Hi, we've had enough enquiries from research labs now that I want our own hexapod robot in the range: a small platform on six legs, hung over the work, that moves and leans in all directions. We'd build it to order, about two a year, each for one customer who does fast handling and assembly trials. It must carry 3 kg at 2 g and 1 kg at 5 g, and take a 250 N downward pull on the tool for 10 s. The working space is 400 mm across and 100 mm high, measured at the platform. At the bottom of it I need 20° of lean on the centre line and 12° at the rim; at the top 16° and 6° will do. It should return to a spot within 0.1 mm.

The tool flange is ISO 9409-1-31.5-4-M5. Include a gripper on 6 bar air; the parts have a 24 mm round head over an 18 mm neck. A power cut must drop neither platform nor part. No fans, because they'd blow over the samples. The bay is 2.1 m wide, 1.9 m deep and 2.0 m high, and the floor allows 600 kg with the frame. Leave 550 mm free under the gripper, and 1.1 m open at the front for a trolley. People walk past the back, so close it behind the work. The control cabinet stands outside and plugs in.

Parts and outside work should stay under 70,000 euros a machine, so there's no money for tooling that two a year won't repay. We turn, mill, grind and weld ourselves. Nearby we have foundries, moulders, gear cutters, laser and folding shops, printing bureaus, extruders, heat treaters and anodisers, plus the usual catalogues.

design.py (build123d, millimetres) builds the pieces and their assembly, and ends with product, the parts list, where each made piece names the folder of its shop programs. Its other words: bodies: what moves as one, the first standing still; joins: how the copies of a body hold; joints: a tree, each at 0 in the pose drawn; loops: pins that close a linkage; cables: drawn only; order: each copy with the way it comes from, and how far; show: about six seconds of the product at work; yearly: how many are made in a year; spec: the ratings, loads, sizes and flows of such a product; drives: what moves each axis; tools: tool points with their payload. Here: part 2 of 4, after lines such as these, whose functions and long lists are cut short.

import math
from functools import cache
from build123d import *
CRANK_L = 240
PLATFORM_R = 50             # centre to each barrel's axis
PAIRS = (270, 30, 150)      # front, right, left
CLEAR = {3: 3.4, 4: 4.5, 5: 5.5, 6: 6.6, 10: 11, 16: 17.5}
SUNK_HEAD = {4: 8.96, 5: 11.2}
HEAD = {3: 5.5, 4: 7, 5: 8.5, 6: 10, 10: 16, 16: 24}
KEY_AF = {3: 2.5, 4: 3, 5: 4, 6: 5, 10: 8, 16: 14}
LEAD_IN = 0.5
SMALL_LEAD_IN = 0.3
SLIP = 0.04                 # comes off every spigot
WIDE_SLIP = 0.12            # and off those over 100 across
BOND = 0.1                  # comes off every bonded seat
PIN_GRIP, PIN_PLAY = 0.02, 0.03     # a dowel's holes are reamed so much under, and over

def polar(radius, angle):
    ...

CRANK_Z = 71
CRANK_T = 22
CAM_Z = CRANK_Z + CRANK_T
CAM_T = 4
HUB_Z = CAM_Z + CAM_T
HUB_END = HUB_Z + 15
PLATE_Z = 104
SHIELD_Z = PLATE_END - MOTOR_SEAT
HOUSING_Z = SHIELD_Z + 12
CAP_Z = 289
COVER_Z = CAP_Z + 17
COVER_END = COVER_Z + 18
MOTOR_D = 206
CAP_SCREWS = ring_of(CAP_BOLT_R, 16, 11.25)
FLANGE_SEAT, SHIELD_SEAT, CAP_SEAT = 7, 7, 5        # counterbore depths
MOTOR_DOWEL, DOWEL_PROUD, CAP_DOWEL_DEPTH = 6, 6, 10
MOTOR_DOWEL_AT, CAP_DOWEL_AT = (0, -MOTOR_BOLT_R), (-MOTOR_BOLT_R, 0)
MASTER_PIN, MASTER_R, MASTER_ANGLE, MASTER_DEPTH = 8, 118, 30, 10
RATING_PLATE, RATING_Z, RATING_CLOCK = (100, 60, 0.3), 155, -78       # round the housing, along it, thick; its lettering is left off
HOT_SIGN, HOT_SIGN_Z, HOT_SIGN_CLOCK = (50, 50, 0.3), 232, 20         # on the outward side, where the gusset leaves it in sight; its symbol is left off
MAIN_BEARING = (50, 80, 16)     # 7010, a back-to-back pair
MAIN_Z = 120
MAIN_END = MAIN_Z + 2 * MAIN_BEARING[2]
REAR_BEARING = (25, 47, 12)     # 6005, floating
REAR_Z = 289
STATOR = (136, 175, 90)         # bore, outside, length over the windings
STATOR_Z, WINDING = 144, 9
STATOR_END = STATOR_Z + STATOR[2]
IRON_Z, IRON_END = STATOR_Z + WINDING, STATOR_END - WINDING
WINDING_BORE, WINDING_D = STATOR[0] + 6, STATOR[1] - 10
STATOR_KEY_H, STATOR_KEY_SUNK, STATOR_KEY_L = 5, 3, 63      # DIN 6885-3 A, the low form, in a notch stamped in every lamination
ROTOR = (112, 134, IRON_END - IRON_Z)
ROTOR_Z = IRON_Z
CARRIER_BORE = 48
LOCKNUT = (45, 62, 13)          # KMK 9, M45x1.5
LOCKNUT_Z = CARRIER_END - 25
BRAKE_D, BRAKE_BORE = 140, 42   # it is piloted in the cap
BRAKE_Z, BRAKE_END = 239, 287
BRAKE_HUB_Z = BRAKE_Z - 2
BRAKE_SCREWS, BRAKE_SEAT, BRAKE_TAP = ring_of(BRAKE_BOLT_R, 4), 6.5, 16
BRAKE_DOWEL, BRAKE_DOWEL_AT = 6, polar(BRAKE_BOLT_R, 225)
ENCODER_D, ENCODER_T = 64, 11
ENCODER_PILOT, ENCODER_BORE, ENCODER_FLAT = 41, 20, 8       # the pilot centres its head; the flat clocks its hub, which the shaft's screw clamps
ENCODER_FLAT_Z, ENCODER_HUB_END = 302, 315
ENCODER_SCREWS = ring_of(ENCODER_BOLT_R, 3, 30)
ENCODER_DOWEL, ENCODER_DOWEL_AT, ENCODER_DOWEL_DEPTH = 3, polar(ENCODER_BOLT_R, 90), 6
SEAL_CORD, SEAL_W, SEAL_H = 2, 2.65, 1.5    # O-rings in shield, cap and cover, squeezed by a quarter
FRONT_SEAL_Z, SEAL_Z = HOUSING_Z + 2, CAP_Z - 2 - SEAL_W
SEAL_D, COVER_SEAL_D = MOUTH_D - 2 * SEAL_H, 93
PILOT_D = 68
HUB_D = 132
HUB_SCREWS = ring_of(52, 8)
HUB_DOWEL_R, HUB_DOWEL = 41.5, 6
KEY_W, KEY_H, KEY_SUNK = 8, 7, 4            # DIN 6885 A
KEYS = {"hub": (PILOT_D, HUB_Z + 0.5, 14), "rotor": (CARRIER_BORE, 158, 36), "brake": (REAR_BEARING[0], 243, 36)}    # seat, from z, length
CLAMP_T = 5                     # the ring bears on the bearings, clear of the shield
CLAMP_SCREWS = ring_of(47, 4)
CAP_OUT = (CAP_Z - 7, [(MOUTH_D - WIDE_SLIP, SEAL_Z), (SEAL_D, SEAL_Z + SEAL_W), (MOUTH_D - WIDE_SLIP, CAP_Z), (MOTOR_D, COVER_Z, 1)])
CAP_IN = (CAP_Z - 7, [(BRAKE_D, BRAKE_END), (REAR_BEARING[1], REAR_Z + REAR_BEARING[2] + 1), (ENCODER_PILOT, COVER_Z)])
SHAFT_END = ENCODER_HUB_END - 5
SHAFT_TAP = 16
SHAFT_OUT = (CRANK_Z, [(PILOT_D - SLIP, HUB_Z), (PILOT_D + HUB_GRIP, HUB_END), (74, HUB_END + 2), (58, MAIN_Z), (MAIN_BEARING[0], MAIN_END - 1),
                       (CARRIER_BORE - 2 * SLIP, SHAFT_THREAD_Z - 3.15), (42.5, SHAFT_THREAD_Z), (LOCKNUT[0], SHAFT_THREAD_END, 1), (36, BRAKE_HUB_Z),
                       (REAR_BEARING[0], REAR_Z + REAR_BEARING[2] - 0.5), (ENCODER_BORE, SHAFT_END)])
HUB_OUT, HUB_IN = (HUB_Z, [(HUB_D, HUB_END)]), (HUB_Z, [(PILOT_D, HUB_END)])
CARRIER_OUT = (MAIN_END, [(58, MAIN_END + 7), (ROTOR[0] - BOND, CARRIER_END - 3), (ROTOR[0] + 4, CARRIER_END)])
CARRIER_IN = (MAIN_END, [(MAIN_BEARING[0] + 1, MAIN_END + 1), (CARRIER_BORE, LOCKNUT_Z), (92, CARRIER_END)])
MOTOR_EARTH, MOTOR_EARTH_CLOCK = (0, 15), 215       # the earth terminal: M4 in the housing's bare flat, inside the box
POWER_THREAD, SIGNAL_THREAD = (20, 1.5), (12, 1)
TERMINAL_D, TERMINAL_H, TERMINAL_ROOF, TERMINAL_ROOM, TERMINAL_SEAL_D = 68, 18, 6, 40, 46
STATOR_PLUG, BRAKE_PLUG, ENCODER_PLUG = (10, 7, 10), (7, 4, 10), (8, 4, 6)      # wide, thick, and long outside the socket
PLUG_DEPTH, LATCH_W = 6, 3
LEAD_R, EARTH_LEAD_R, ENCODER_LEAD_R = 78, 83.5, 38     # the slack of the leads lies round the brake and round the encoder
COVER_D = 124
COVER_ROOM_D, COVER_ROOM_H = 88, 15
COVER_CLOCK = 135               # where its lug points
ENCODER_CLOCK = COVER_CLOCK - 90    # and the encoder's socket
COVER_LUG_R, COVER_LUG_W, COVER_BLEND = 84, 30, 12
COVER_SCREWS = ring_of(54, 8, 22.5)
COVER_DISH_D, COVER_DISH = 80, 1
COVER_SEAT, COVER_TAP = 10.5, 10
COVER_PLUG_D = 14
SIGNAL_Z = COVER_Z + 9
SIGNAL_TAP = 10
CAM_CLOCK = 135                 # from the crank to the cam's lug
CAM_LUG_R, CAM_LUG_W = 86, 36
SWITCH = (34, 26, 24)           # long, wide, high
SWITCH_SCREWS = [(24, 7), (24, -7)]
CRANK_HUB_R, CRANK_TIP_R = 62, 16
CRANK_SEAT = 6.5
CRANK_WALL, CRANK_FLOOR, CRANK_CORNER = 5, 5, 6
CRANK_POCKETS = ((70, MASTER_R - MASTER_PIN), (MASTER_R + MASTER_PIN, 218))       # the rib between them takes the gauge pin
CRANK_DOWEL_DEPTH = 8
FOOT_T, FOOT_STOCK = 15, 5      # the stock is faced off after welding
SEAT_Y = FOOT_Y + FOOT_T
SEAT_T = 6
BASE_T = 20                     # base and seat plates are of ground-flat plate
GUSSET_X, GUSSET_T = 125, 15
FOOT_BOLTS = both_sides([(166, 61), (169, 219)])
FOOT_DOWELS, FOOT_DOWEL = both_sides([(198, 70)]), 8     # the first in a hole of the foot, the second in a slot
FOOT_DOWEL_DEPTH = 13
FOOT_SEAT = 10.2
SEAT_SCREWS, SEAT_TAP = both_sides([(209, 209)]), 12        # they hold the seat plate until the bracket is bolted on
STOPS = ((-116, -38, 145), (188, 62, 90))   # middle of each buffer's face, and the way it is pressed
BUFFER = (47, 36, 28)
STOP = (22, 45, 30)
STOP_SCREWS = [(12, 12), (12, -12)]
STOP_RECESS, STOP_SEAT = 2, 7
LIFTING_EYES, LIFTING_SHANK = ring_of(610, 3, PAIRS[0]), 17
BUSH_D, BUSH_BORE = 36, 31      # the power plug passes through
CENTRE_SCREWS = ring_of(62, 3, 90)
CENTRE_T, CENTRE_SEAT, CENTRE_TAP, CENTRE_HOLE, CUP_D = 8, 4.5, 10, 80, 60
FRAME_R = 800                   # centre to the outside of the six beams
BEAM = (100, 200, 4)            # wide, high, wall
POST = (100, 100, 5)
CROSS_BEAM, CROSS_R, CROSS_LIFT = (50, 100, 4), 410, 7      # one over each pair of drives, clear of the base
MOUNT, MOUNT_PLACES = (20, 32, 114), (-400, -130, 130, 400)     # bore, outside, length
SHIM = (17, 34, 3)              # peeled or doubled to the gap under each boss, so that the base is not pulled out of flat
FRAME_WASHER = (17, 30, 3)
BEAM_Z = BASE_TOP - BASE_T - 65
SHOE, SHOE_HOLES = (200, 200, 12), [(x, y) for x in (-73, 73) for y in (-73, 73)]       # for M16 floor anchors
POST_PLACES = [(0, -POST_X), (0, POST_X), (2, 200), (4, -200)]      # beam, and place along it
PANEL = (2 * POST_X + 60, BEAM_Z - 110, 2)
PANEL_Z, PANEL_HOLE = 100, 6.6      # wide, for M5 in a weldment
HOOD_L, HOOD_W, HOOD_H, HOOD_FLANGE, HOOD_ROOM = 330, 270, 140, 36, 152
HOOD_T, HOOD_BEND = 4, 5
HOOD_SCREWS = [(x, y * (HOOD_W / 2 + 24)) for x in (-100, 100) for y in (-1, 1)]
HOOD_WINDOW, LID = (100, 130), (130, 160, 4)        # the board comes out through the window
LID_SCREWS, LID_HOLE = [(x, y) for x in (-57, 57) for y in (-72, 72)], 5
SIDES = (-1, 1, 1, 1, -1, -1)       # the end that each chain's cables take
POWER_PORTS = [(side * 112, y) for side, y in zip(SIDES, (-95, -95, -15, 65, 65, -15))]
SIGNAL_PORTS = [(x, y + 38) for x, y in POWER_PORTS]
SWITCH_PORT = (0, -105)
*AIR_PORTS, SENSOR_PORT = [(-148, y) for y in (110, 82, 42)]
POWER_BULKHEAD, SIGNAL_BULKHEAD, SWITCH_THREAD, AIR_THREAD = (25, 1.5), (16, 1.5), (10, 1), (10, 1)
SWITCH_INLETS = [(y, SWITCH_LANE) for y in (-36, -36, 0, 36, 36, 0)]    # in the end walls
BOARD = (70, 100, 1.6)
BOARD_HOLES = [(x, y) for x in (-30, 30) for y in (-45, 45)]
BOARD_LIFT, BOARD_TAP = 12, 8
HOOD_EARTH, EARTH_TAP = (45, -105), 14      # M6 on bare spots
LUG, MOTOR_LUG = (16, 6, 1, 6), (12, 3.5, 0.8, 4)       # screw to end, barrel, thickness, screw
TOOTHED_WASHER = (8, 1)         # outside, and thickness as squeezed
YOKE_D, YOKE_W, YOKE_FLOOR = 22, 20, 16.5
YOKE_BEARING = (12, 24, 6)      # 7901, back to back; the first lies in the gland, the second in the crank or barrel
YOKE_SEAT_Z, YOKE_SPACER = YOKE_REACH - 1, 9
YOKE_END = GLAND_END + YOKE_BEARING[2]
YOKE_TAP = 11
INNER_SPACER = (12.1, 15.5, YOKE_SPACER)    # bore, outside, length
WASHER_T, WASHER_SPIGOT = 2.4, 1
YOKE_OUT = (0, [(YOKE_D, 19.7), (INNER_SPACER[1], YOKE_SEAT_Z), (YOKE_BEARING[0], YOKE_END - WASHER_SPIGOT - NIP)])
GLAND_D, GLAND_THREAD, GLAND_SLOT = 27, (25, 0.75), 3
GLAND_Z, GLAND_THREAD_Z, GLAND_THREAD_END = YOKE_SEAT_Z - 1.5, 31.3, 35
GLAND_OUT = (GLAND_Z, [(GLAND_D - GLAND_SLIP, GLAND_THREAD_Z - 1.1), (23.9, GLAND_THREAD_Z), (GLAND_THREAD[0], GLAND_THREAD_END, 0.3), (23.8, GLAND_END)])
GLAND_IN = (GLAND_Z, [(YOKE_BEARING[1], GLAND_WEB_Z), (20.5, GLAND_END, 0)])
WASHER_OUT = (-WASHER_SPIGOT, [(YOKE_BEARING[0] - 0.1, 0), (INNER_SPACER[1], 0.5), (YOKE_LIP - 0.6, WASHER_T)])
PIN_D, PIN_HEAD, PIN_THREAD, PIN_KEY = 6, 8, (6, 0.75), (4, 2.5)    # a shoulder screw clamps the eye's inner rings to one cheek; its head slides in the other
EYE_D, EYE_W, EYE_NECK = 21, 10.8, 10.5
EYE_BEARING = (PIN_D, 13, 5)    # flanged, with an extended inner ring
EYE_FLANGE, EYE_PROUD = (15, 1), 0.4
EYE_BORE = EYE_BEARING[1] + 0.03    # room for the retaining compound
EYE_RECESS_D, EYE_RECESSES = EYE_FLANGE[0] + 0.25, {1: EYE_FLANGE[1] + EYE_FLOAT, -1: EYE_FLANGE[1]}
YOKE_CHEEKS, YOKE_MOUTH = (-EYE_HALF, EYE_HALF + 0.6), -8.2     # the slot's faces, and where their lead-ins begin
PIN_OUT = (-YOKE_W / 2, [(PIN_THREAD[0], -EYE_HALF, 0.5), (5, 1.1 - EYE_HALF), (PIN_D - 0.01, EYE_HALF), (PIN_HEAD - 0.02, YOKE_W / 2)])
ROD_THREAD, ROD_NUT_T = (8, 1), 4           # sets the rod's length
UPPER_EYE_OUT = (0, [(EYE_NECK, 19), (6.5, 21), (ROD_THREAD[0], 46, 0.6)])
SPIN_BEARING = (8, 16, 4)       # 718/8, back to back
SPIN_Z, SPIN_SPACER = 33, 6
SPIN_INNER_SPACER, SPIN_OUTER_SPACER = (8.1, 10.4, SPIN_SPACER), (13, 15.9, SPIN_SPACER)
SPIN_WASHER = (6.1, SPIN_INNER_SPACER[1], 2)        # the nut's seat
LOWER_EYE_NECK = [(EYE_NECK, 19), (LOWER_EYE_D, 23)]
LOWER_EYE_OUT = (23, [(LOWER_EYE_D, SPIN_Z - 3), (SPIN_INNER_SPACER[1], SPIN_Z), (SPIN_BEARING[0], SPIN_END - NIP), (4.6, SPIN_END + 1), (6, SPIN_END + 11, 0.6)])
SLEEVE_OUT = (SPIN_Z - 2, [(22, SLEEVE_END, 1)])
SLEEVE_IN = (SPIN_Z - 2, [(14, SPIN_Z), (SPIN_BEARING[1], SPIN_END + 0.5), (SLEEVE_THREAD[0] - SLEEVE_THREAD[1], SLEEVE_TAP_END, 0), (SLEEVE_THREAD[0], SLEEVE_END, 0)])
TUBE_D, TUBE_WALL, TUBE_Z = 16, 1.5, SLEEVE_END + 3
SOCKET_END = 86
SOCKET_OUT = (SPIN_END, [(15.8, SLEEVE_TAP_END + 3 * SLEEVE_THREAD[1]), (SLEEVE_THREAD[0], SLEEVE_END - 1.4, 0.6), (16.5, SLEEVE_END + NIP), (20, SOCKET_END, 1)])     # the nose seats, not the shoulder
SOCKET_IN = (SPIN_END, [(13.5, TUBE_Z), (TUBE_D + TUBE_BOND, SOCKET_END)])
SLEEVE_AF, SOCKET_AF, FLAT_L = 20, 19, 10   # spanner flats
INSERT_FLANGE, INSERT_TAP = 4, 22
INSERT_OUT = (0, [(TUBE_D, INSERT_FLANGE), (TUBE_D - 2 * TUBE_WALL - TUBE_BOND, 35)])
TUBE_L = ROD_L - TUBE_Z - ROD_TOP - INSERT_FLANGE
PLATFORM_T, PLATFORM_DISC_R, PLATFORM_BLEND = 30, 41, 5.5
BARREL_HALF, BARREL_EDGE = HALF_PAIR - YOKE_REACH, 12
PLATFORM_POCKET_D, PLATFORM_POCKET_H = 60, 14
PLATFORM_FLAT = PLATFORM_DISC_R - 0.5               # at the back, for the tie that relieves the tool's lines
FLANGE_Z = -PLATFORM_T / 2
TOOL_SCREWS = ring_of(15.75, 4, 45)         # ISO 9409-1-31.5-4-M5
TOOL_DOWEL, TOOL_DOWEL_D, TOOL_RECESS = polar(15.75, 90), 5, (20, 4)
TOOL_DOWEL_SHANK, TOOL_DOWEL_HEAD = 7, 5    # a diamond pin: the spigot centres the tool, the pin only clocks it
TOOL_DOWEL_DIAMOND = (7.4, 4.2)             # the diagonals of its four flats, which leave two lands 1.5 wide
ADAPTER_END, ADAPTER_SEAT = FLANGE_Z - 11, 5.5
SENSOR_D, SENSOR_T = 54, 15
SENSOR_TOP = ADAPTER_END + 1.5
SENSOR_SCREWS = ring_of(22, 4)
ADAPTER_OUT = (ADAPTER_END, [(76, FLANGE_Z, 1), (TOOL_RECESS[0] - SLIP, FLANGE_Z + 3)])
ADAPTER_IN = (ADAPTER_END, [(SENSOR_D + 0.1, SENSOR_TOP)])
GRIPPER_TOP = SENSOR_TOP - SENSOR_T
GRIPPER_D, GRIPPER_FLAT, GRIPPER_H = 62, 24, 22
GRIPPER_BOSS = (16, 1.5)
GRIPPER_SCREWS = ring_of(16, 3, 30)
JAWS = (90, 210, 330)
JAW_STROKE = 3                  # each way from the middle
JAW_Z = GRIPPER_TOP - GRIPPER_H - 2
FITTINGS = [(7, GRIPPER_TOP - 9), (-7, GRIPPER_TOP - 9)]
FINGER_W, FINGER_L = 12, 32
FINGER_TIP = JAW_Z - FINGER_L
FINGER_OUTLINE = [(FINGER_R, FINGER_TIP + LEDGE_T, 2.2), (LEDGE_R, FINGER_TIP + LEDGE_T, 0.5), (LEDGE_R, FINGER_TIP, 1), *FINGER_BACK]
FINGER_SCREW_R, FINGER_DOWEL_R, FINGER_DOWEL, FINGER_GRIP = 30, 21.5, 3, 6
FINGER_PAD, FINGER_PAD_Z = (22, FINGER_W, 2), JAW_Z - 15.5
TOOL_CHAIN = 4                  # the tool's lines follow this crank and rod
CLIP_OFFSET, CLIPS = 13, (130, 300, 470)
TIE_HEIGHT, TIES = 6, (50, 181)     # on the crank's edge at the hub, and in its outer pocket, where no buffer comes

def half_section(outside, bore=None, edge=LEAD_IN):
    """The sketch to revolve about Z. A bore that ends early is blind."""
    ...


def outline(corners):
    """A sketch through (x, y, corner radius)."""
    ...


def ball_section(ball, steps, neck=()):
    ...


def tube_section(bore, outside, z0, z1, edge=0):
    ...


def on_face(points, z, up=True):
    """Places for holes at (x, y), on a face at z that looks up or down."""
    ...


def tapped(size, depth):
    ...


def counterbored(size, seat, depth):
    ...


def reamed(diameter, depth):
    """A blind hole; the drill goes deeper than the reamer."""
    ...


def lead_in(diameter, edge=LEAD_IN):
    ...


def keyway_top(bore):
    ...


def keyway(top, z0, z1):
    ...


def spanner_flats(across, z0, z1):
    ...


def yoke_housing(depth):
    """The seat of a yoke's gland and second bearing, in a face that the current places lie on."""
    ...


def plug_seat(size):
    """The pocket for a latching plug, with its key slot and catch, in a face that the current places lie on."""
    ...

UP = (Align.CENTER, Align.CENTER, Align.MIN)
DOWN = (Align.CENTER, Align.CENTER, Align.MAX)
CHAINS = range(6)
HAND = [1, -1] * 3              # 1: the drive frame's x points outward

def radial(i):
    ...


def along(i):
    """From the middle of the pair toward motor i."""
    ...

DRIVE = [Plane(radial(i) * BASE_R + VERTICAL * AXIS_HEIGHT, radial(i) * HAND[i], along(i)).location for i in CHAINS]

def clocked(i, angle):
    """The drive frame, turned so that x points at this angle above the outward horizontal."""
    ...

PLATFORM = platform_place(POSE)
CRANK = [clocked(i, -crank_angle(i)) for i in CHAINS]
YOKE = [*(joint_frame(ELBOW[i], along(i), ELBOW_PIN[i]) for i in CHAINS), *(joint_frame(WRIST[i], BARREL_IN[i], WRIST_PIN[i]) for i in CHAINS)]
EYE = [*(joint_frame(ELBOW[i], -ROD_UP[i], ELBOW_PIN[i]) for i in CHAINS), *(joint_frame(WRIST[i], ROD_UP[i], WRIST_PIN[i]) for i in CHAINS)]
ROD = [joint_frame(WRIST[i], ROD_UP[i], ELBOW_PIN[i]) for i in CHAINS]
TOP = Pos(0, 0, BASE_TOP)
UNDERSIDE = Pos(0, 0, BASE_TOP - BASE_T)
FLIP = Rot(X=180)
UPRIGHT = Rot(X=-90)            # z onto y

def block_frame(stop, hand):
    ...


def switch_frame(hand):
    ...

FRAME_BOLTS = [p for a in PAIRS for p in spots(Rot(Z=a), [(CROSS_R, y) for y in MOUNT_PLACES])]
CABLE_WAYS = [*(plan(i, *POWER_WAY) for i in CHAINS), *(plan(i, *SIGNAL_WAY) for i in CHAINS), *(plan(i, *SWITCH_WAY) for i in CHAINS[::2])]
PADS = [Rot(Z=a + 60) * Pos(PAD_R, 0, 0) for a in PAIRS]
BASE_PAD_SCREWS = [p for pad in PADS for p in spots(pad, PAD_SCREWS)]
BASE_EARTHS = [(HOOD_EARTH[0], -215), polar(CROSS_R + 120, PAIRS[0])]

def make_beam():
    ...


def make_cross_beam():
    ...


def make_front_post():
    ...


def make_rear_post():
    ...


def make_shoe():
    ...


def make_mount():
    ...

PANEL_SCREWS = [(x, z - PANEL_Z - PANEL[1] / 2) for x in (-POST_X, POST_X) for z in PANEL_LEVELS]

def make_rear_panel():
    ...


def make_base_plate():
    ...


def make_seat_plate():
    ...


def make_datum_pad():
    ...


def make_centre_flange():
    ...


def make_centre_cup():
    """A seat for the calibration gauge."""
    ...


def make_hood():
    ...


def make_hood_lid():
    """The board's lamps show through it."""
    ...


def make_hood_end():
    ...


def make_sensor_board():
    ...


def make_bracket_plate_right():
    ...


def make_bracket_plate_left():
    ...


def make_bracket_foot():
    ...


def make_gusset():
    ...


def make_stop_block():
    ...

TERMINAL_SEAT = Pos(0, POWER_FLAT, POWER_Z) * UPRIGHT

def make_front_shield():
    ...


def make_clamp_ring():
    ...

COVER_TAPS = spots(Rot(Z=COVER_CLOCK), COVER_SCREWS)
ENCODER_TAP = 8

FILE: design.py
def make_end_cap():
    with BuildPart() as cap:
        revolve(half_section(CAP_OUT, CAP_IN))
        with on_face(CAP_SCREWS, COVER_Z):
            counterbored(4, CAP_SEAT, COVER_Z - CAP_Z)
        with on_face(BRAKE_SCREWS, COVER_Z):
            counterbored(6, BRAKE_SEAT, COVER_Z - BRAKE_END)
        with on_face([BRAKE_DOWEL_AT], COVER_Z):
            Hole((BRAKE_DOWEL - PIN_GRIP) / 2)
        with on_face(COVER_TAPS, COVER_Z):
            tapped(4, COVER_TAP)
        with on_face(ENCODER_SCREWS, COVER_Z):
            tapped(3, ENCODER_TAP)
        with on_face([ENCODER_DOWEL_AT], COVER_Z):
            reamed(ENCODER_DOWEL - PIN_GRIP, ENCODER_DOWEL_DEPTH)
        with on_face([CAP_DOWEL_AT], CAP_Z, up=False):
            reamed(MOTOR_DOWEL + PIN_PLAY, DOWEL_PROUD + 1)
    return cap.part


def cover_sketch():
    with BuildSketch() as cover:
        Circle(COVER_D / 2)
        RectangleRounded(COVER_LUG_R, COVER_LUG_W, 4, align=(Align.MIN, Align.CENTER))
        fillet([v for v in cover.vertices() if abs(math.hypot(v.X, v.Y) - COVER_D / 2) < 0.01], COVER_BLEND)
    return cover.sketch


def make_encoder_cover():
    with BuildPart() as cover:
        extrude(Plane.XY.offset(COVER_Z) * cover_sketch(), COVER_END - COVER_Z)
        with on_face([(0, 0)], COVER_Z, up=False):
            CounterBoreHole(COVER_PLUG_D / 2, COVER_ROOM_D / 2, COVER_ROOM_H)
        revolve(tube_section(COVER_SEAL_D, COVER_SEAL_D + 2 * SEAL_W, COVER_Z, COVER_Z + SEAL_H), mode=Mode.SUBTRACT)
        with on_face([(0, 0)], COVER_END):
            Hole(COVER_DISH_D / 2, COVER_DISH)
        with on_face(COVER_SCREWS, COVER_END):
            counterbored(4, COVER_SEAT, COVER_END - COVER_Z)
        with Locations(Location((COVER_LUG_R, 0, SIGNAL_Z), (0, 90, 0))):
            CounterBoreHole((SIGNAL_THREAD[0] - SIGNAL_THREAD[1]) / 2, SIGNAL_THREAD[0] / 2, SIGNAL_TAP, COVER_LUG_R - COVER_ROOM_D / 2 + 2)
    return cover.part


def key_plane(name):
    seat, z, length = KEYS[name]
    return Plane((seat / 2 - KEY_SUNK, 0, z + length / 2), (0, 0, 1), (1, 0, 0))


def encoder_flat(mode):
    with Locations((ENCODER_FLAT, 0, ENCODER_FLAT_Z)):
        Box(3, 14, SHAFT_END + 0.5 - ENCODER_FLAT_Z, align=(Align.MIN, Align.CENTER, Align.MIN), mode=mode)


def make_motor_shaft():
    with BuildPart() as shaft:
        revolve(half_section(SHAFT_OUT))
        for name, (seat, z, length) in KEYS.items():
            with BuildSketch(key_plane(name)):
                SlotOverall(length, KEY_W)
            extrude(amount=KEY_SUNK + 1, mode=Mode.SUBTRACT)
        encoder_flat(Mode.SUBTRACT)
        with on_face([(0, 0)], SHAFT_END):
            tapped(6, SHAFT_TAP)
            Cone(3, 4, math.sqrt(3), align=DOWN, mode=Mode.SUBTRACT)    # centre for the tailstock
    return shaft.part


HUB_DOWEL_AT = (-HUB_DOWEL_R, 0)


def make_hub():
    with BuildPart() as hub:
        revolve(half_section(HUB_OUT, HUB_IN))
        keyway(keyway_top(PILOT_D), HUB_Z, HUB_END)
        with on_face(HUB_SCREWS, HUB_END):
            Hole(6 / 2)
        with on_face([HUB_DOWEL_AT], HUB_END):
            Hole((HUB_DOWEL - PIN_GRIP) / 2)
    return hub.part


def make_rotor_carrier():
    with BuildPart() as carrier:
        revolve(half_section(CARRIER_OUT, CARRIER_IN))
        keyway(keyway_top(CARRIER_BORE), MAIN_END, LOCKNUT_Z)
    return carrier.part


def cam_sketch():
    with BuildSketch() as cam:
        Circle(HUB_D / 2)
        RectangleRounded(CAM_LUG_R, CAM_LUG_W, 6, rotation=CAM_CLOCK, align=(Align.MIN, Align.CENTER))
        fillet([v for v in cam.vertices() if abs(math.hypot(v.X, v.Y) - HUB_D / 2) < 0.01 and v.X < 0], 3)
    return cam.sketch


def make_cam_ring():
    """It sits on the crank's pilot and dowel, and is turned over for the other hand."""
    with BuildPart() as cam:
        extrude(cam_sketch(), CAM_T)
        with on_face([(0, 0)], CAM_T):
            Hole(PILOT_D / 2)
        with on_face([HUB_DOWEL_AT], CAM_T):
            Hole((HUB_DOWEL + PIN_PLAY) / 2)
        with on_face(HUB_SCREWS, CAM_T):
            Hole(CLEAR[6] / 2)
        for z, up in ((CAM_T, True), (0, False)):
            with on_face([(0, 0)], z, up):
                lead_in(PILOT_D, SMALL_LEAD_IN)
    return cam.part


# ================================================================ crank, joints and rod
CRANK_TAPER = math.degrees(math.asin((CRANK_HUB_R - CRANK_TIP_R) / CRANK_L))


def crank_sketch():
    hub, tip = polar(CRANK_HUB_R, 90 - CRANK_TAPER), polar(CRANK_TIP_R, 90 - CRANK_TAPER)
    tip = (CRANK_L + tip[0], tip[1])
    with BuildSketch() as crank:
        with BuildLine():
            ThreePointArc(hub, (-CRANK_HUB_R, 0), (hub[0], -hub[1]))
            Line((hub[0], -hub[1]), (tip[0], -tip[1]))
            ThreePointArc((tip[0], -tip[1]), (CRANK_L + CRANK_TIP_R, 0), tip)
            Line(tip, hub)
        make_face()
    return crank.sketch


def crank_pocket(x0, x1):
    taper = math.radians(CRANK_TAPER)
    half = lambda x: (CRANK_HUB_R - CRANK_WALL - x * math.sin(taper)) / math.cos(taper)
    return outline([(x, side * half(x), CRANK_CORNER) for x, side in ((x0, -1), (x1, -1), (x1, 1), (x0, 1))])


def make_crank():
    with BuildPart() as crank:
        extrude(crank_sketch(), CRANK_T)
        for ends in CRANK_POCKETS:
            extrude(Plane.XY.offset(CRANK_FLOOR) * crank_pocket(*ends), CRANK_T, mode=Mode.SUBTRACT)
        with on_face([(0, 0)], CRANK_T):
            Hole(PILOT_D / 2)
            lead_in(PILOT_D)
        with on_face([HUB_DOWEL_AT], CRANK_T):
            reamed(HUB_DOWEL + PIN_PLAY, CRANK_DOWEL_DEPTH)
        with on_face([(MASTER_R, 0)], CRANK_T):
            reamed(MASTER_PIN, MASTER_DEPTH)
            lead_in(MASTER_PIN, SMALL_LEAD_IN)
        with on_face(HUB_SCREWS, 0, up=False):
            counterbored(6, CRANK_SEAT, CRANK_T)
        with on_face([(CRANK_L, 0)], 0, up=False):
            yoke_housing(CRANK_T)
    return crank.part


def make_yoke():
    far, near = YOKE_CHEEKS
    slot = [(far, YOKE_FLOOR), (far, YOKE_MOUTH), (far - 4, YOKE_MOUTH - 4), (near + 4, YOKE_MOUTH - 4), (near, YOKE_MOUTH), (near, YOKE_FLOOR)]
    with BuildPart() as yoke:
        revolve(ball_section(YOKE_D, YOKE_OUT))
        extrude(Plane.YZ * outline([(y, z, 0) for y, z in slot]), YOKE_D, both=True, mode=Mode.SUBTRACT)
        Box(YOKE_D, YOKE_W, 3 * YOKE_END, mode=Mode.INTERSECT)
        with Locations(Pos(0, YOKE_W / 2, 0) * UPRIGHT):
            CounterBoreHole(PIN_THREAD[0] / 2, PIN_HEAD / 2, YOKE_W / 2)
            lead_in(PIN_HEAD, SMALL_LEAD_IN)
        with on_face([(0, 0)], YOKE_OUT[1][-1][1]):
            tapped(5, YOKE_TAP)
    return yoke.part


def make_joint_pin():
    across, depth = PIN_KEY
    with BuildPart() as pin:
        revolve(half_section(PIN_OUT, edge=0.2))
        with BuildSketch(Plane.XY.offset(YOKE_W / 2)):
            RegularPolygon(across / 2, 6, major_radius=False)
        extrude(amount=-depth, mode=Mode.SUBTRACT)
        with on_face([(0, 0)], YOKE_W / 2):
            Hole(across / 2 - 0.05, depth + 0.5)
    return pin.part


def make_gland():
    """Its ground web is the bearings' outer spacer, and its nose clamps the second one; the slots take a castle key."""
    with BuildPart() as gland:
        revolve(half_section(GLAND_OUT, GLAND_IN, 0.2))
        with Locations((0, 0, YOKE_SEAT_Z)), PolarLocations(GLAND_D / 2, 4):
            Box(6, GLAND_SLOT, YOKE_SEAT_Z - GLAND_Z, align=DOWN, mode=Mode.SUBTRACT)
    return gland.part


def spacer_ring(bore, outside, length):
    with BuildPart() as spacer:
        revolve(tube_section(bore, outside, 0, length))
    return spacer.part


def make_inner_spacer():
    return spacer_ring(*INNER_SPACER)


def make_spin_washer():
    return spacer_ring(*SPIN_WASHER)


def make_spin_inner_spacer():
    return spacer_ring(*SPIN_INNER_SPACER)


def make_spin_outer_spacer():
    return spacer_ring(*SPIN_OUTER_SPACER)


def make_end_washer():
    with BuildPart() as washer:
        revolve(half_section(WASHER_OUT, edge=0))
        with on_face([(0, 0)], WASHER_T):
            CounterSinkHole(CLEAR[5] / 2, SUNK_HEAD[5] / 2, WASHER_T - WASHER_OUT[0], 90)
    return washer.part


def eye_seats():
    """Two flats on the ball, one bore for both bearings, and a recess for each flange. The deeper one has the wider chamfer, and faces the pin's head."""
    for side, recess in EYE_RECESSES.items():
        with Locations(Pos(0, side * EYE_W / 2, 0) * Rot(X=-90 * side)):
            Box(EYE_D, EYE_D, EYE_D / 2, align=UP, mode=Mode.SUBTRACT)
            CounterBoreHole(EYE_BORE / 2, EYE_RECESS_D / 2, recess, EYE_W)
            lead_in(EYE_RECESS_D, recess + SMALL_LEAD_IN - (EYE_RECESS_D - EYE_BORE) / 2)
            with Locations((0, 0, -recess)):
                lead_in(EYE_BORE, SMALL_LEAD_IN)


def make_upper_eye():
    with BuildPart() as eye:
        revolve(ball_section(EYE_D, UPPER_EYE_OUT))
        eye_seats()
    return eye.part


def make_lower_eye():
    with BuildPart() as eye:
        revolve(ball_section(EYE_D, LOWER_EYE_OUT, LOWER_EYE_NECK))
        eye_seats()
    return eye.part


def make_spin_sleeve():
    with BuildPart() as sleeve:
        revolve(half_section(SLEEVE_OUT, SLEEVE_IN, SMALL_LEAD_IN))
        spanner_flats(SLEEVE_AF, SLEEVE_OUT[0], SLEEVE_OUT[0] + FLAT_L)
    return sleeve.part


def make_rod_socket():
    with BuildPart() as socket:
        revolve(half_section(SOCKET_OUT, SOCKET_IN, 0.2))
        spanner_flats(SOCKET_AF, SOCKET_END - FLAT_L, SOCKET_END)
    return socket.part


def make_rod_tube():
    with BuildPart() as tube:
        Cylinder(TUBE_D / 2, TUBE_L, align=UP)
        Hole(TUBE_D / 2 - TUBE_WALL)
    return tube.part


def make_rod_insert():
    with BuildPart() as insert:
        revolve(half_section(INSERT_OUT))
        with on_face([(0, 0)], 0, up=False):
            CounterBoreHole((ROD_THREAD[0] - ROD_THREAD[1]) / 2, ROD_THREAD[0] / 2, INSERT_TAP, INSERT_TAP + 3)
    return insert.part


# ================================================================ platform and tool
def platform_sketch():
    with BuildSketch() as platform:
        Circle(PLATFORM_DISC_R)
        with PolarLocations(PLATFORM_R + PLATFORM_T / 2, 3, PAIRS[0]):
            Rectangle(PLATFORM_R, 2 * BARREL_HALF, align=(Align.MAX, Align.CENTER))
        fillet([v for v in platform.vertices() if math.hypot(v.X, v.Y) < PLATFORM_R], PLATFORM_BLEND)
        with Locations((0, PLATFORM_FLAT)):
            Rectangle(16, 1, align=(Align.CENTER, Align.MIN), mode=Mode.SUBTRACT)
    return platform.sketch


def make_platform():
    with BuildPart() as platform:
        extrude(platform_sketch(), PLATFORM_T / 2, both=True)
        fillet([e for e in platform.edges() if abs(e.center().Z) > 1 and math.hypot(e.center().X, e.center().Y) > PLATFORM_R + PLATFORM_T / 2 - 1], BARREL_EDGE)
        with Locations(*[Plane(radial(i) * PLATFORM_R + along(i) * BARREL_HALF, z_dir=along(i)).location for i in CHAINS]):
            yoke_housing(BARREL_HALF + 1)
        with on_face([(0, 0)], PLATFORM_T / 2):
            Hole(PLATFORM_POCKET_D / 2, PLATFORM_POCKET_H)
        with on_face([(0, 0)], FLANGE_Z, up=False):
            Hole(TOOL_RECESS[0] / 2, TOOL_RECESS[1])
            lead_in(TOOL_RECESS[0], SMALL_LEAD_IN)
        with on_face([*TOOL_SCREWS, TOOL_DOWEL], FLANGE_Z, up=False):
            Hole(5 / 2, PLATFORM_T)     # four are tapped M5, the fifth is reamed
    return platform.part


def make_tool_adapter():
    with BuildPart() as adapter:
        revolve(half_section(ADAPTER_OUT, ADAPTER_IN))
        with on_face(TOOL_SCREWS, SENSOR_TOP, up=False):
            counterbored(5, ADAPTER_SEAT, FLANGE_Z - SENSOR_TOP)
        with on_face(SENSOR_SCREWS, FLANGE_Z):
            Hole(4 / 2)
        with on_face([TOOL_DOWEL], FLANGE_Z):
            Hole((TOOL_DOWEL_D - PIN_GRIP) / 2)
    return adapter.part


def make_finger():
    with BuildPart() as finger:
        extrude(Plane.XZ * outline(FINGER_OUTLINE), FINGER_W / 2, both=True)
        with on_face([(FINGER_SCREW_R, 0)], FINGER_TIP, up=False):
            counterbored(4, FINGER_L - FINGER_GRIP, FINGER_L)
        with on_face([(FINGER_DOWEL_R, 0)], JAW_Z):
            reamed(FINGER_DOWEL - PIN_GRIP, 5)
    return finger.part


def make_finger_pad():
    with BuildPart() as pad:
        Box(*FINGER_PAD, align=UP)
    return pad.part


# ================================================================ bought parts
@cache
def cap_screw(size, length):
    with BuildPart() as screw:
        revolve(half_section((-length, [(size, 0, size / 10), (HEAD[size], size, size / 12)])))
        with BuildSketch(Plane.XY.offset(size)):
            RegularPolygon(KEY_AF[size] / 2, 6, major_radius=False)
        extrude(amount=-0.55 * size, mode=Mode.SUBTRACT)
    return screw.part


@cache
def sunk_screw(size, length):
    head = SUNK_HEAD[size] / 2
    with BuildPart() as screw:
        revolve(Plane.XZ * outline([(0, 0, 0), (0, -length, 0), (size / 2 - 0.4, -length, 0), (size / 2, 0.4 - length, 0), (size / 2, size / 2 - head, 0), (head, 0, 0)]))
        with BuildSketch():
            RegularPolygon(KEY_AF[size - 1] / 2, 6, major_radius=False)
        extrude(amount=-0.4 * size, mode=Mode.SUBTRACT)
    return screw.part


def turned(outside, bore=None, edge=SMALL_LEAD_IN):
    with BuildPart() as part:
        revolve(half_section(outside, bore, edge))
    return part.part


def plain_ring(bore, outside, z0, z1, edge=SMALL_LEAD_IN):
    return turned((z0, [(outside, z1)]), (z0, [(bore, z1)]), edge)


def dowel(diameter, length):
    return turned((0, [(diameter, length)]), edge=diameter / 10)


def diamond_pin():
    """A round shank under a head that touches its hole on two lands, square to the line from the spigot."""
    along_x, along_y = (diagonal / 2 for diagonal in TOOL_DOWEL_DIAMOND)
    blank = dowel(TOOL_DOWEL_D, TOOL_DOWEL_SHANK + TOOL_DOWEL_HEAD)
    with BuildPart() as pin:
        with BuildSketch(Plane.XY.offset(TOOL_DOWEL_SHANK)):
            Polygon((along_x, 0), (0, along_y), (-along_x, 0), (0, -along_y), align=None)
            Circle((TOOL_DOWEL_D - PIN_PLAY) / 2, mode=Mode.INTERSECT)
        extrude(amount=TOOL_DOWEL_HEAD)
        Cylinder(TOOL_DOWEL_D / 2, TOOL_DOWEL_SHANK, align=UP)
        add(blank, mode=Mode.INTERSECT)
    return pin.part


def rings(bore, outside, width, proud=0, flange=None):
    """Inner and outer ring of a bearing; balls, cage and shields go with the outer one"""
    split = bore + 0.32 * (outside - bore)
    rim = [(outside, width - flange[1]), (flange[0], width, 0)] if flange else [(outside, width)]
    return plain_ring(bore, split, -proud, width + proud), turned((0, rim), (0, [(split + 0.1, width)]))


def hexagon(across, bore, height, collar=0):
    with BuildPart() as nut:
        with BuildSketch():
            RegularPolygon(across / 2, 6, major_radius=False)
        extrude(amount=height)
        if collar:
            Cylinder(0.47 * across, height + collar, align=UP)
        Hole(bore / 2)
    return nut.part


def key(name):
    with BuildPart() as feather:
        with BuildSketch(key_plane(name)):
            SlotOverall(KEYS[name][2], KEY_W)
        extrude(amount=KEY_H)
    return feather.part


STATOR_KEY_SEAT = Plane(((STATOR[1] - BOND) / 2 - STATOR_KEY_SUNK, 0, (IRON_Z + IRON_END) / 2), (0, 0, 1), (1, 0, 0))


def stator():
    steps = lambda winding, iron: (STATOR_Z, [(winding, IRON_Z), (iron, IRON_END), (winding, STATOR_END)])
    with BuildPart() as core:
        revolve(half_section(steps(WINDING_D, STATOR[1] - BOND), steps(WINDING_BORE, STATOR[0])))
        with BuildSketch(STATOR_KEY_SEAT):
            Rectangle(STATOR[2], KEY_W)
        extrude(amount=STATOR_KEY_H, mode=Mode.SUBTRACT)
    return core.part


def stator_key():
    with BuildPart() as feather:
        with BuildSketch(STATOR_KEY_SEAT):
            SlotOverall(STATOR_KEY_L, KEY_W)
        extrude(amount=STATOR_KEY_H)
    return feather.part


def set_screw(size, length):
    with BuildPart() as screw:
        revolve(half_section((-length, [(size, 0)])))
        with BuildSketch():
            RegularPolygon(size / 4, 6, major_radius=False)
        extrude(amount=-0.6 * size, mode=Mode.SUBTRACT)
    return screw.part


def housing_label(size, start):
    long, wide, thick = size
    angle = math.degrees(2 * long / MOTOR_D)
    with BuildPart() as plate:
        with BuildSketch(Plane.XZ.rotated((0, 0, -angle / 2))):
            with Locations((MOTOR_D / 2, start)):
                Rectangle(thick, wide, align=Align.MIN)
        revolve(axis=Axis.Z, revolution_arc=angle)
    return plate.part

def locknut():
    with BuildPart() as nut:
        revolve(tube_section(*LOCKNUT[:2], 0, LOCKNUT[2], LEAD_IN))
        with PolarLocations(LOCKNUT[1] / 2, 4):
            Box(5, 6, LOCKNUT[2], align=UP, mode=Mode.SUBTRACT)
    return nut.part


def brake_body():
    with BuildPart() as brake:
        revolve(half_section((BRAKE_Z, [(BRAKE_D - WIDE_SLIP, BRAKE_END, 1)]), (BRAKE_Z, [(46, BRAKE_Z + 5), (126, BRAKE_Z + 12), (BRAKE_BORE, BRAKE_END)])))
        with on_face(BRAKE_SCREWS, BRAKE_END):
            Hole(6 / 2, BRAKE_TAP)
        with on_face([BRAKE_DOWEL_AT], BRAKE_END):
            Hole(BRAKE_DOWEL / 2 + 0.1, 8)
    return brake.part


def brake_disc():
    with BuildPart() as disc:
        revolve(half_section((BRAKE_HUB_Z, [(40, BRAKE_Z + 5.2), (122, BRAKE_Z + 11.8), (40, REAR_Z - 6), (31.5, REAR_Z)]), (BRAKE_HUB_Z, [(REAR_BEARING[0] + SLIP, REAR_Z)])))
        keyway(keyway_top(REAR_BEARING[0]), BRAKE_HUB_Z, REAR_Z - 6)
    return disc.part


ENCODER_SOCKET = Rot(Z=ENCODER_CLOCK) * Pos(ENCODER_LEAD_R, 0, COVER_Z + PLUG_DEPTH + 1) * Rot(Z=90)


def encoder_head():
    start, end = COVER_Z - 3, COVER_Z + ENCODER_T
    with BuildPart() as head:
        revolve(half_section((start, [(ENCODER_PILOT - SLIP, COVER_Z), (ENCODER_D, end)]), (start, [(31, end)])))
        with on_face(ENCODER_SCREWS, end):
            CounterBoreHole(CLEAR[3] / 2, 3.1, 5)
        with on_face([ENCODER_DOWEL_AT], COVER_Z, up=False):
            Hole((ENCODER_DOWEL + 2 * PIN_PLAY) / 2, 5)
        with Locations(ENCODER_SOCKET):
            with Locations((0, 2, 0)):
                Box(ENCODER_PLUG[0] + 4, 12, PLUG_DEPTH + 1, align=DOWN)
            plug_seat(ENCODER_PLUG)
    return head.part


def encoder_hub():
    start = REAR_Z + REAR_BEARING[2]
    with BuildPart() as hub:
        revolve(half_section((start, [(30, ENCODER_HUB_END - 1)]), (start, [(ENCODER_BORE + SLIP / 2, SHAFT_END + 0.5), (CLEAR[6], ENCODER_HUB_END - 1)]), SMALL_LEAD_IN))
        with Locations((SLIP / 2, 0, LEAD_IN)):
            encoder_flat(Mode.ADD)
    return hub.part


def latch_plug(size):
    wide, thick, long = size
    edge, tip = wide / 2 - 0.05, 0.2 - PLUG_DEPTH
    latch = [(edge - 0.8, 0), (edge, 0), (edge, 2 - PLUG_DEPTH), (edge + 0.45, 1.6 - PLUG_DEPTH), (edge, tip), (edge - 0.8, tip)]
    with BuildPart() as plug:
        Box(wide + 1, thick + 1, long, align=UP)
        with Locations((-0.9, 0, 0)):
            Box(wide - 1.9, thick - 0.1, -tip, align=DOWN)
        with Locations((-wide / 2, thick / 4, 0)):      # the key
            Box(1.4, 1, -tip, align=DOWN)
        extrude(Plane.XZ * outline([(x, z, 0) for x, z in latch]), LATCH_W / 2, both=True)
    return plug.part


def cover_plug():
    """Its barb snaps in behind the cover's wall."""
    wall, top, r = COVER_Z + COVER_ROOM_H, COVER_END - COVER_DISH, COVER_PLUG_D / 2
    with BuildPart() as plug:
        revolve(Plane.XZ * outline([(x, z, 0) for x, z in ((0, top + 1), (r + 1, top + 1), (r + 1, top), (r, top), (r, wall), (r + 0.4, wall),
                                                          (r - 0.3, wall - 2), (r - 1, wall - 2), (r - 1, top), (0, top))]))
    return plug.part


def switch():
    with BuildPart() as case:
        Box(*SWITCH, align=(Align.MIN, Align.CENTER, Align.MAX))
        fillet(case.edges().filter_by(Axis.Z), 2)
        with on_face(SWITCH_SCREWS, -SWITCH[2], up=False):
            counterbored(4, 6, SWITCH[2])
    return case.part


def buffer():
    with BuildPart() as block:
        Box(*BUFFER, align=(Align.MIN, Align.CENTER, Align.MAX))
    return block.part


def o_ring(bore):
    with BuildPart() as seal:
        Torus((bore + SEAL_CORD) / 2, SEAL_CORD / 2)
    return seal.part


def lifting_eye():
    with BuildPart() as eye:
        revolve(half_section((-LIFTING_SHANK, [(10, 0), (25, 8)])))
        with Locations(Pos(0, 0, 23) * UPRIGHT):
            Torus(17.5, 5)
    return eye.part


def cable_bush():
    """Its six fingers snap in under the base."""
    r, bore, catch = BUSH_D / 2, BUSH_BORE / 2, -BASE_T - 0.4
    with BuildPart() as bush:
        revolve(Plane.XZ * outline([(bore, 3, 1), (r + 3, 3, 1), (r + 3, 0, 0), (r - 0.2, 0, 0), (r - 0.2, catch, 0), (r + 0.6, catch, 0), (r - 0.8, catch - 2.5, 0), (bore, catch - 2.5, 1)]))
        with Locations((0, 0, -4)), PolarLocations(r, 6):
            Box(8, 2.5, 2 * BASE_T, align=DOWN, mode=Mode.SUBTRACT)
    return bush.part


def earth_lug(reach, barrel, thickness, screw):
    with BuildPart() as lug:
        Cylinder(screw, thickness, align=UP)
        Box(reach - 2, barrel, thickness, align=(Align.MIN, Align.CENTER, Align.MIN))
        with Locations(Location((reach, 0, barrel / 2 + 0.2), (0, 90, 0))):
            Cylinder(barrel / 2, reach / 2, align=DOWN)
        Hole(screw / 2 + 0.2)
    return lug.part


def earth_terminal():
    outside, thickness = TOOTHED_WASHER
    with BuildPart() as screw:
        add(cap_screw(4, 10))
        Cylinder(outside / 2, thickness, align=DOWN)
    return screw.part


def board_spacer():
    with BuildPart() as spacer:
        add(hexagon(5.5, 3, BOARD_LIFT))
        Cylinder(2, 3, align=UP)
        Cylinder(3 / 2, 6, align=DOWN)
    return spacer.part


def force_sensor():
    with BuildPart() as sensor:
        revolve(half_section((GRIPPER_TOP, [(SENSOR_D - 1, GRIPPER_TOP + 5), (SENSOR_D, SENSOR_TOP)])))
        with on_face(SENSOR_SCREWS, GRIPPER_TOP, up=False):
            CounterBoreHole(CLEAR[4] / 2, 3.75, 7)
        with on_face(GRIPPER_SCREWS, GRIPPER_TOP, up=False):
            Hole(3 / 2, 8)
    return sensor.part


JAW_FOOT, JAW_BAR = (12, 24, 13), (17, 34, 10)      # from r, to r, width


def gripper_body():
    bottom = GRIPPER_TOP - GRIPPER_H
    with BuildPart() as body:
        revolve(half_section((bottom - GRIPPER_BOSS[1], [(GRIPPER_BOSS[0], bottom), (GRIPPER_D, GRIPPER_TOP)])))
        with Locations((0, 0, bottom)), PolarLocations(GRIPPER_FLAT, 3, JAWS[0] + 60):
            Box(20, GRIPPER_D, GRIPPER_H, align=(Align.MIN, Align.CENTER, Align.MIN), mode=Mode.SUBTRACT)
        for (start, end, width), z, height, past in ((JAW_FOOT, bottom + 4.95, 4.1, 0), (JAW_BAR, bottom, 5, 1)):
            with Locations((0, 0, z)), PolarLocations(start - JAW_STROKE - past, 3, JAWS[0]):
                Box(end - start + 2 * (JAW_STROKE + past), width + 0.1, height, align=(Align.MIN, Align.CENTER, Align.MIN), mode=Mode.SUBTRACT)
        with on_face(GRIPPER_SCREWS, bottom, up=False):
            CounterBoreHole(CLEAR[3] / 2, 3.1, 12)
        for angle, depth in ((PAIRS[0], 1), (PAIRS[2], 5)):     # plugged ports in front, open ones behind
            with Locations(*[port(angle, *p) for p in FITTINGS]):
                Hole(5 / 2, depth)
    return body.part


def port(angle, y, z):
    return Rot(Z=angle) * Location((GRIPPER_FLAT, y, z), (0, 90, 0))


def gripper_jaw():
    with BuildPart() as jaw:
        for (start, end, width), z, height in ((JAW_FOOT, JAW_Z + 7, 4), (JAW_BAR, JAW_Z, 6.9)):
            with Locations((start, 0, z)):
                Box(end - start, width, height, align=(Align.MIN, Align.CENTER, Align.MIN))
        with Locations((JAW_BAR[0], 0, JAW_Z)):
            Box(JAW_FOOT[1] - JAW_BAR[0], JAW_BAR[2], 8, align=(Align.MIN, Align.CENTER, Align.MIN))
        with on_face([(FINGER_SCREW_R, 0)], JAW_Z, up=False):
            Hole(4 / 2, 7)
        with on_face([(FINGER_DOWEL_R, 0)], JAW_Z, up=False):
            Hole(FINGER_DOWEL / 2, 4)
    return jaw.part


SOCKET_BACK = -8
LEAD_SOCKETS = [Pos(0, y, SOCKET_BACK) * FLIP for y in (3.5, -4.5)]     # for the stator's plug and the brake's
COUPLING_BACK = Pos(0, 0, -HOOD_T) * FLIP


def socket_mouth(mating):
    """The slot in its rim keys the plug."""
    Cylinder(mating / 2 - 2, 8, align=DOWN, mode=Mode.SUBTRACT)
    with Locations((mating / 2 - 2, 0, 0)):
        Box(1.5, 2, 8, align=DOWN, mode=Mode.SUBTRACT)


def round_socket(thread, flange, mating, height, leads=()):
    """A screw-in receptacle."""
    with BuildPart() as socket:
        revolve(half_section((SOCKET_BACK, [(thread, 0), (flange, 4), (mating, height)]), edge=SMALL_LEAD_IN))
        with on_face([(0, 0)], height):
            socket_mouth(mating)
        for place, size in zip(LEAD_SOCKETS, leads):
            with Locations(place):
                plug_seat(size)
    return socket.part


def round_coupling(thread, flange, mating, height):
    """It is screwed through the hood's roof, and takes a plug on each side."""
    with BuildPart() as coupling:
        revolve(half_section((-HOOD_T - height, [(mating, SOCKET_BACK), (thread, 0), (flange, 4), (mating, height)]), edge=SMALL_LEAD_IN))
        with Locations(Pos(0, 0, height), COUPLING_BACK * Pos(0, 0, height)):
            socket_mouth(mating)
    return coupling.part


def round_plug(mating, height, nut, length):
    return turned((height - 8, [(nut, height + 8), (nut - 4, length - 8), (nut - 7, length)]), (height - 8, [(mating, height)]), LEAD_IN)


POWER_FACE, SIGNAL_FACE, SWITCH_FACE = (23, 22), (12, 14), (8, 13)      # M23, M12 and M8: the coupling thread and its height
POWER_SOCKET, POWER_PLUG = (POWER_THREAD[0], 27, *POWER_FACE), (*POWER_FACE, 28, 66)
SIGNAL_SOCKET, SIGNAL_PLUG = (SIGNAL_THREAD[0], 16, *SIGNAL_FACE), (*SIGNAL_FACE, 16, 46)
SWITCH_SOCKET, SWITCH_PLUG = (SWITCH_THREAD[0], 13, *SWITCH_FACE), (*SWITCH_FACE, 12, 36)


def cable_clip():
    with BuildPart() as clip:
        Cylinder(TUBE_D / 2 + 1, 6)
        with Locations((CLIP_OFFSET, 0, 0)):
            Cylinder(5, 6)
            Hole(4)
        Hole(TUBE_D / 2)
    return clip.part


def tie_mount():
    with BuildPart() as mount:
        Box(12, 10, 1.5, align=UP)
        with Locations(Location((0, 0, TIE_HEIGHT), (0, 90, 0))):
            Cylinder(5, 5)
            Hole(4)
    return mount.part


# ================================================================ places
def at(places, points, z=0, up=True):
    """Every point in every frame; a screw's head looks along z, or against it."""
    return [place * Location((x, y, z), (0 if up else 180, 0, 0)) for place in places for x, y in points]


CENTRE = [(0, 0)]
BEAMS = [Rot(Z=60 * k) * Pos(0, FRAME_R - BEAM[0] / 2, BEAM_Z + BEAM[1] / 2) for k in range(6)]
POSTS = [Rot(Z=60 * beam) * Pos(x, FRAME_R - POST[1] / 2, 0) for beam, x in POST_PLACES]
CROSS_BEAMS = [TOP * Rot(Z=a - 90) * Pos(0, CROSS_R, CROSS_LIFT + CROSS_BEAM[1] / 2) for a in PAIRS]
BACK = Pos(0, FRAME_R, PANEL_Z + PANEL[1] / 2) * UPRIGHT
FOOT = [place * Pos(0, SEAT_Y, 0) * Rot(X=90) for place in DRIVE]       # z down from the foot's top face
COVER = [place * Rot(Z=COVER_CLOCK) for place in DRIVE]
TERMINALS = [place * TERMINAL_SEAT for place in DRIVE]
POWER = at(TERMINALS, CENTRE, TERMINAL_H)
MOTOR_EARTHS = [place * Pos(*MOTOR_EARTH) * Rot(Z=MOTOR_EARTH_CLOCK) for place in TERMINALS]
RATING_PLACES = [clocked(i, RATING_CLOCK) for i in CHAINS]
HOT_SIGN_PLACES = [clocked(i, HOT_SIGN_CLOCK) for i in CHAINS]
SIGNAL = [place * Location((COVER_LUG_R, 0, SIGNAL_Z), (0, 90, 0)) for place in COVER]
BLOCKS = [DRIVE[i] * block_frame(stop, HAND[i]) for i in CHAINS for stop in STOPS]
SWITCHES = [DRIVE[i] * switch_frame(HAND[i]) for i in CHAINS]
PORTS = [PLATFORM * port(PAIRS[2], *p) for p in FITTINGS]
CLIP_PLACES = [ROD[TOOL_CHAIN] * Pos(0, 0, z) for z in CLIPS]
TIE_PLACES = [CRANK[TOOL_CHAIN] * Rot(Z=-CRANK_TAPER) * Pos(TIES[0], CRANK_HUB_R, CAM_Z - 6) * UPRIGHT, CRANK[TOOL_CHAIN] * Pos(TIES[1], 0, CRANK_Z + CRANK_FLOOR)]
RELIEF = PLATFORM * Plane((0, PLATFORM_FLAT, 0), (0, 0, -1), (0, 1, 0)).location
HOOD_TOP = TOP * Pos(0, 0, HOOD_H)
EARTHS = [HOOD_TOP * Pos(*HOOD_EARTH) * Rot(Z=-90), TOP * Pos(*BASE_EARTHS[0]) * Rot(Z=90),
          TOP * Pos(*BASE_EARTHS[1]) * Rot(Z=PAIRS[0] + 180), CROSS_BEAMS[0] * Pos(0, 0, CROSS_BEAM[1] / 2) * Rot(Z=90)]
HOOD_ENDS = [TOP * Plane.YZ.offset(x).location for x in (-HOOD_ROOM / 2 - HOOD_T, HOOD_ROOM / 2)]
POWER_INLETS, SIGNAL_COUPLINGS = at([HOOD_TOP], POWER_PORTS), at([HOOD_TOP], [*SIGNAL_PORTS, SENSOR_PORT])
POWER_ENDS, SIGNAL_ENDS = ([place * COUPLING_BACK for place in places] for places in (POWER_INLETS, SIGNAL_COUPLINGS))
SWITCH_ENDS = [at([HOOD_ENDS[side > 0]], [inlet], HOOD_T * (side > 0), side > 0)[0] for inlet, side in zip(SWITCH_INLETS, SIDES)]
MAIN_SEATS = [place * Pos(0, 0, MAIN_Z + k * MAIN_BEARING[2]) for place in DRIVE for k in (0, 1)]
YOKE_SEATS = [place * Pos(0, 0, YOKE_SEAT_Z + k * (YOKE_BEARING[2] + YOKE_SPACER)) for place in YOKE for k in (0, 1)]
EYE_SEATS = [place * Rot(X=-90 * side) * Pos(0, 0, EYE_W / 2 - EYE_BEARING[2]) for place in EYE for side in (1, -1)]
SPIN_SEATS = [place * Pos(0, 0, SPIN_Z + k * (SPIN_BEARING[2] + SPIN_SPACER)) for place in ROD for k in (0, 1)]


def copies(piece, places):
    return [place * piece for place in places]


if __name__ == "__main__":
    main_inner, main_outer = rings(*MAIN_BEARING)
    rear_inner, rear_outer = rings(*REAR_BEARING)
    yoke_inner, yoke_outer = rings(*YOKE_BEARING)
    eye_inner, eye_outer = rings(*EYE_BEARING, proud=EYE_PROUD, flange=EYE_FLANGE)
    spin_inner, spin_outer = rings(*SPIN_BEARING)
    assembly = Compound(children=[
        *copies(make_shoe(), POSTS),  # Shoe
        *copies(make_rear_post(), at(POSTS[:2], CENTRE, SHOE[2])),  # Rear post
        *copies(make_front_post(), at(POSTS[2:], CENTRE, SHOE[2])),  # Front post
        *copies(make_beam(), BEAMS),  # Beam
        *copies(make_cross_beam(), CROSS_BEAMS),  # Cross beam
        *copies(make_mount(), at([TOP], FRAME_BOLTS, SHIM[2])),  # Mount
        *copies(plain_ring(*SHIM[:2], 0, SHIM[2], 0), at([TOP], FRAME_BOLTS)),  # Shim
        BACK * make_rear_panel(),  # Rear panel-1
        *copies(cap_screw(5, 8), at([BACK], PANEL_SCREWS, PANEL[2])),  # Panel screw
        UNDERSIDE * make_base_plate(),  # Base plate-1
        *copies(plain_ring(*FRAME_WASHER[:2], 0, FRAME_WASHER[2], 0), at([TOP], FRAME_BOLTS, SHIM[2] + MOUNT[2])),  # Frame washer
        *copies(cap_screw(16, 140), at([TOP], FRAME_BOLTS, SHIM[2] + MOUNT[2] + FRAME_WASHER[2])),  # Frame bolt
        *copies(lifting_eye(), at([TOP], LIFTING_EYES)),  # Lifting eye
        *copies(make_datum_pad(), [UNDERSIDE * pad * FLIP for pad in PADS]),  # Datum pad
        *copies(cap_screw(4, 25), at([TOP], BASE_PAD_SCREWS)),  # Pad screw
        UNDERSIDE * make_centre_flange(),  # Centre flange-1
        UNDERSIDE * make_centre_cup(),  # Centre cup-1
        *copies(cap_screw(4, 12), at([UNDERSIDE], CENTRE_SCREWS, CENTRE_SEAT - CENTRE_T, False)),  # Centre screw
        *copies(cable_bush(), at([TOP], CABLE_WAYS)),  # Cable bush
        *copies(board_spacer(), at([TOP], BOARD_HOLES)),  # Board spacer
        TOP * Pos(0, 0, BOARD_LIFT) * make_sensor_board(),  # Sensor board-1
        *copies(cap_screw(3, 8), at([TOP], BOARD_HOLES, BOARD_LIFT + BOARD[2])),  # Board screw
        TOP * make_hood(),  # Hood-1
        *copies(make_hood_end(), HOOD_ENDS),  # Hood end
        *copies(round_socket(*SWITCH_SOCKET), SWITCH_ENDS),  # Switch socket
        *copies(round_plug(*SWITCH_PLUG), SWITCH_ENDS),  # Switch plug
        *copies(cap_screw(6, 16), at([TOP], HOOD_SCREWS, HOOD_T)),  # Hood screw
        HOOD_TOP * make_hood_lid(),  # Hood lid-1
        *copies(cap_screw(4, 8), at([HOOD_TOP], LID_SCREWS, LID[2])),  # Lid screw
        *copies(earth_lug(*LUG), EARTHS),  # Earth lug
        *copies(cap_screw(6, 12), at(EARTHS, CENTRE, LUG[2])),  # Earth screw
        EARTHS[0] * Pos(0, 0, -HOOD_T) * FLIP * hexagon(10, 6, 5.2),  # Earth nut-1
        *copies(round_coupling(POWER_BULKHEAD[0], 31, *POWER_FACE), POWER_INLETS),  # Power inlet
        *copies(round_coupling(SIGNAL_BULKHEAD[0], 20, *SIGNAL_FACE), SIGNAL_COUPLINGS),  # Signal coupling
        HOOD_TOP * Pos(*SWITCH_PORT) * round_socket(*SIGNAL_SOCKET),  # Signal outlet-1
        *copies(turned((-14, [(AIR_THREAD[0], 0), (14, 4), (10, 14)]), (-14, [(3, 14)])), at([HOOD_TOP], AIR_PORTS)),  # Air union
        *copies(make_seat_plate(), at(FOOT, CENTRE, -SEAT_T)),  # Seat plate
        *copies(sunk_screw(4, 16), at(FOOT, SEAT_SCREWS)),  # Seat screw
        *copies(make_bracket_foot(), FOOT),  # Bracket foot
        *copies(make_bracket_plate_right(), at(DRIVE[0::2], CENTRE, PLATE_Z)),  # Bracket plate right
        *copies(make_bracket_plate_left(), at(DRIVE[1::2], CENTRE, PLATE_Z)),  # Bracket plate left
        *copies(make_gusset(), [place * Location((side * GUSSET_X + GUSSET_T / 2, 0, 0), (0, -90, 0)) for place in DRIVE for side in (1, -1)]),  # Gusset
        *copies(dowel(FOOT_DOWEL, 32), at(FOOT, FOOT_DOWELS, -SEAT_T - FOOT_DOWEL_DEPTH)),  # Foot dowel
        *copies(cap_screw(10, 30), at(FOOT, FOOT_BOLTS, FOOT_T - FOOT_SEAT)),  # Foot bolt
        *copies(make_stop_block(), BLOCKS),  # Stop block
        *copies(buffer(), at(BLOCKS, [(STOP_RECESS - BUFFER[0], 0)], -1)),  # Buffer
        *copies(cap_screw(6, 35), at(BLOCKS, STOP_SCREWS, STOP_SEAT - STOP[2], False)),  # Stop screw
        *copies(switch(), SWITCHES),  # Reference switch
        *copies(cap_screw(4, 25), at(SWITCHES, SWITCH_SCREWS, 6 - SWITCH[2], False)),  # Switch screw
        *copies(make_front_shield(), DRIVE),  # Front shield
        *copies(dowel(MOTOR_DOWEL, HOUSING_Z - SHIELD_Z + 2 * DOWEL_PROUD), at(DRIVE, [MOTOR_DOWEL_AT], SHIELD_Z - DOWEL_PROUD)),  # Shield dowel
        *copies(o_ring(SEAL_D), at(DRIVE, CENTRE, FRONT_SEAL_Z + SEAL_W / 2)),  # Shield seal
        *copies(main_outer, MAIN_SEATS),  # Main bearing outer
        *copies(main_inner, MAIN_SEATS),  # Main bearing inner
        *copies(make_clamp_ring(), DRIVE),  # Clamp ring
        *copies(sunk_screw(4, 12), at(DRIVE, CLAMP_SCREWS, MAIN_Z - CLAMP_T, False)),  # Clamp screw
        *copies(make_motor_shaft(), CRANK),  # Motor shaft
        *copies(key("hub"), CRANK),  # Hub key
        *copies(key("rotor"), CRANK),  # Rotor key
        *copies(key("brake"), CRANK),  # Brake key
        *copies(make_hub(), CRANK),  # Hub
        *copies(make_rotor_carrier(), CRANK),  # Rotor carrier
        *copies(plain_ring(*ROTOR[:2], ROTOR_Z, ROTOR_Z + ROTOR[2], LEAD_IN), CRANK),  # Rotor
        *copies(locknut(), at(CRANK, CENTRE, LOCKNUT_Z)),  # Shaft nut
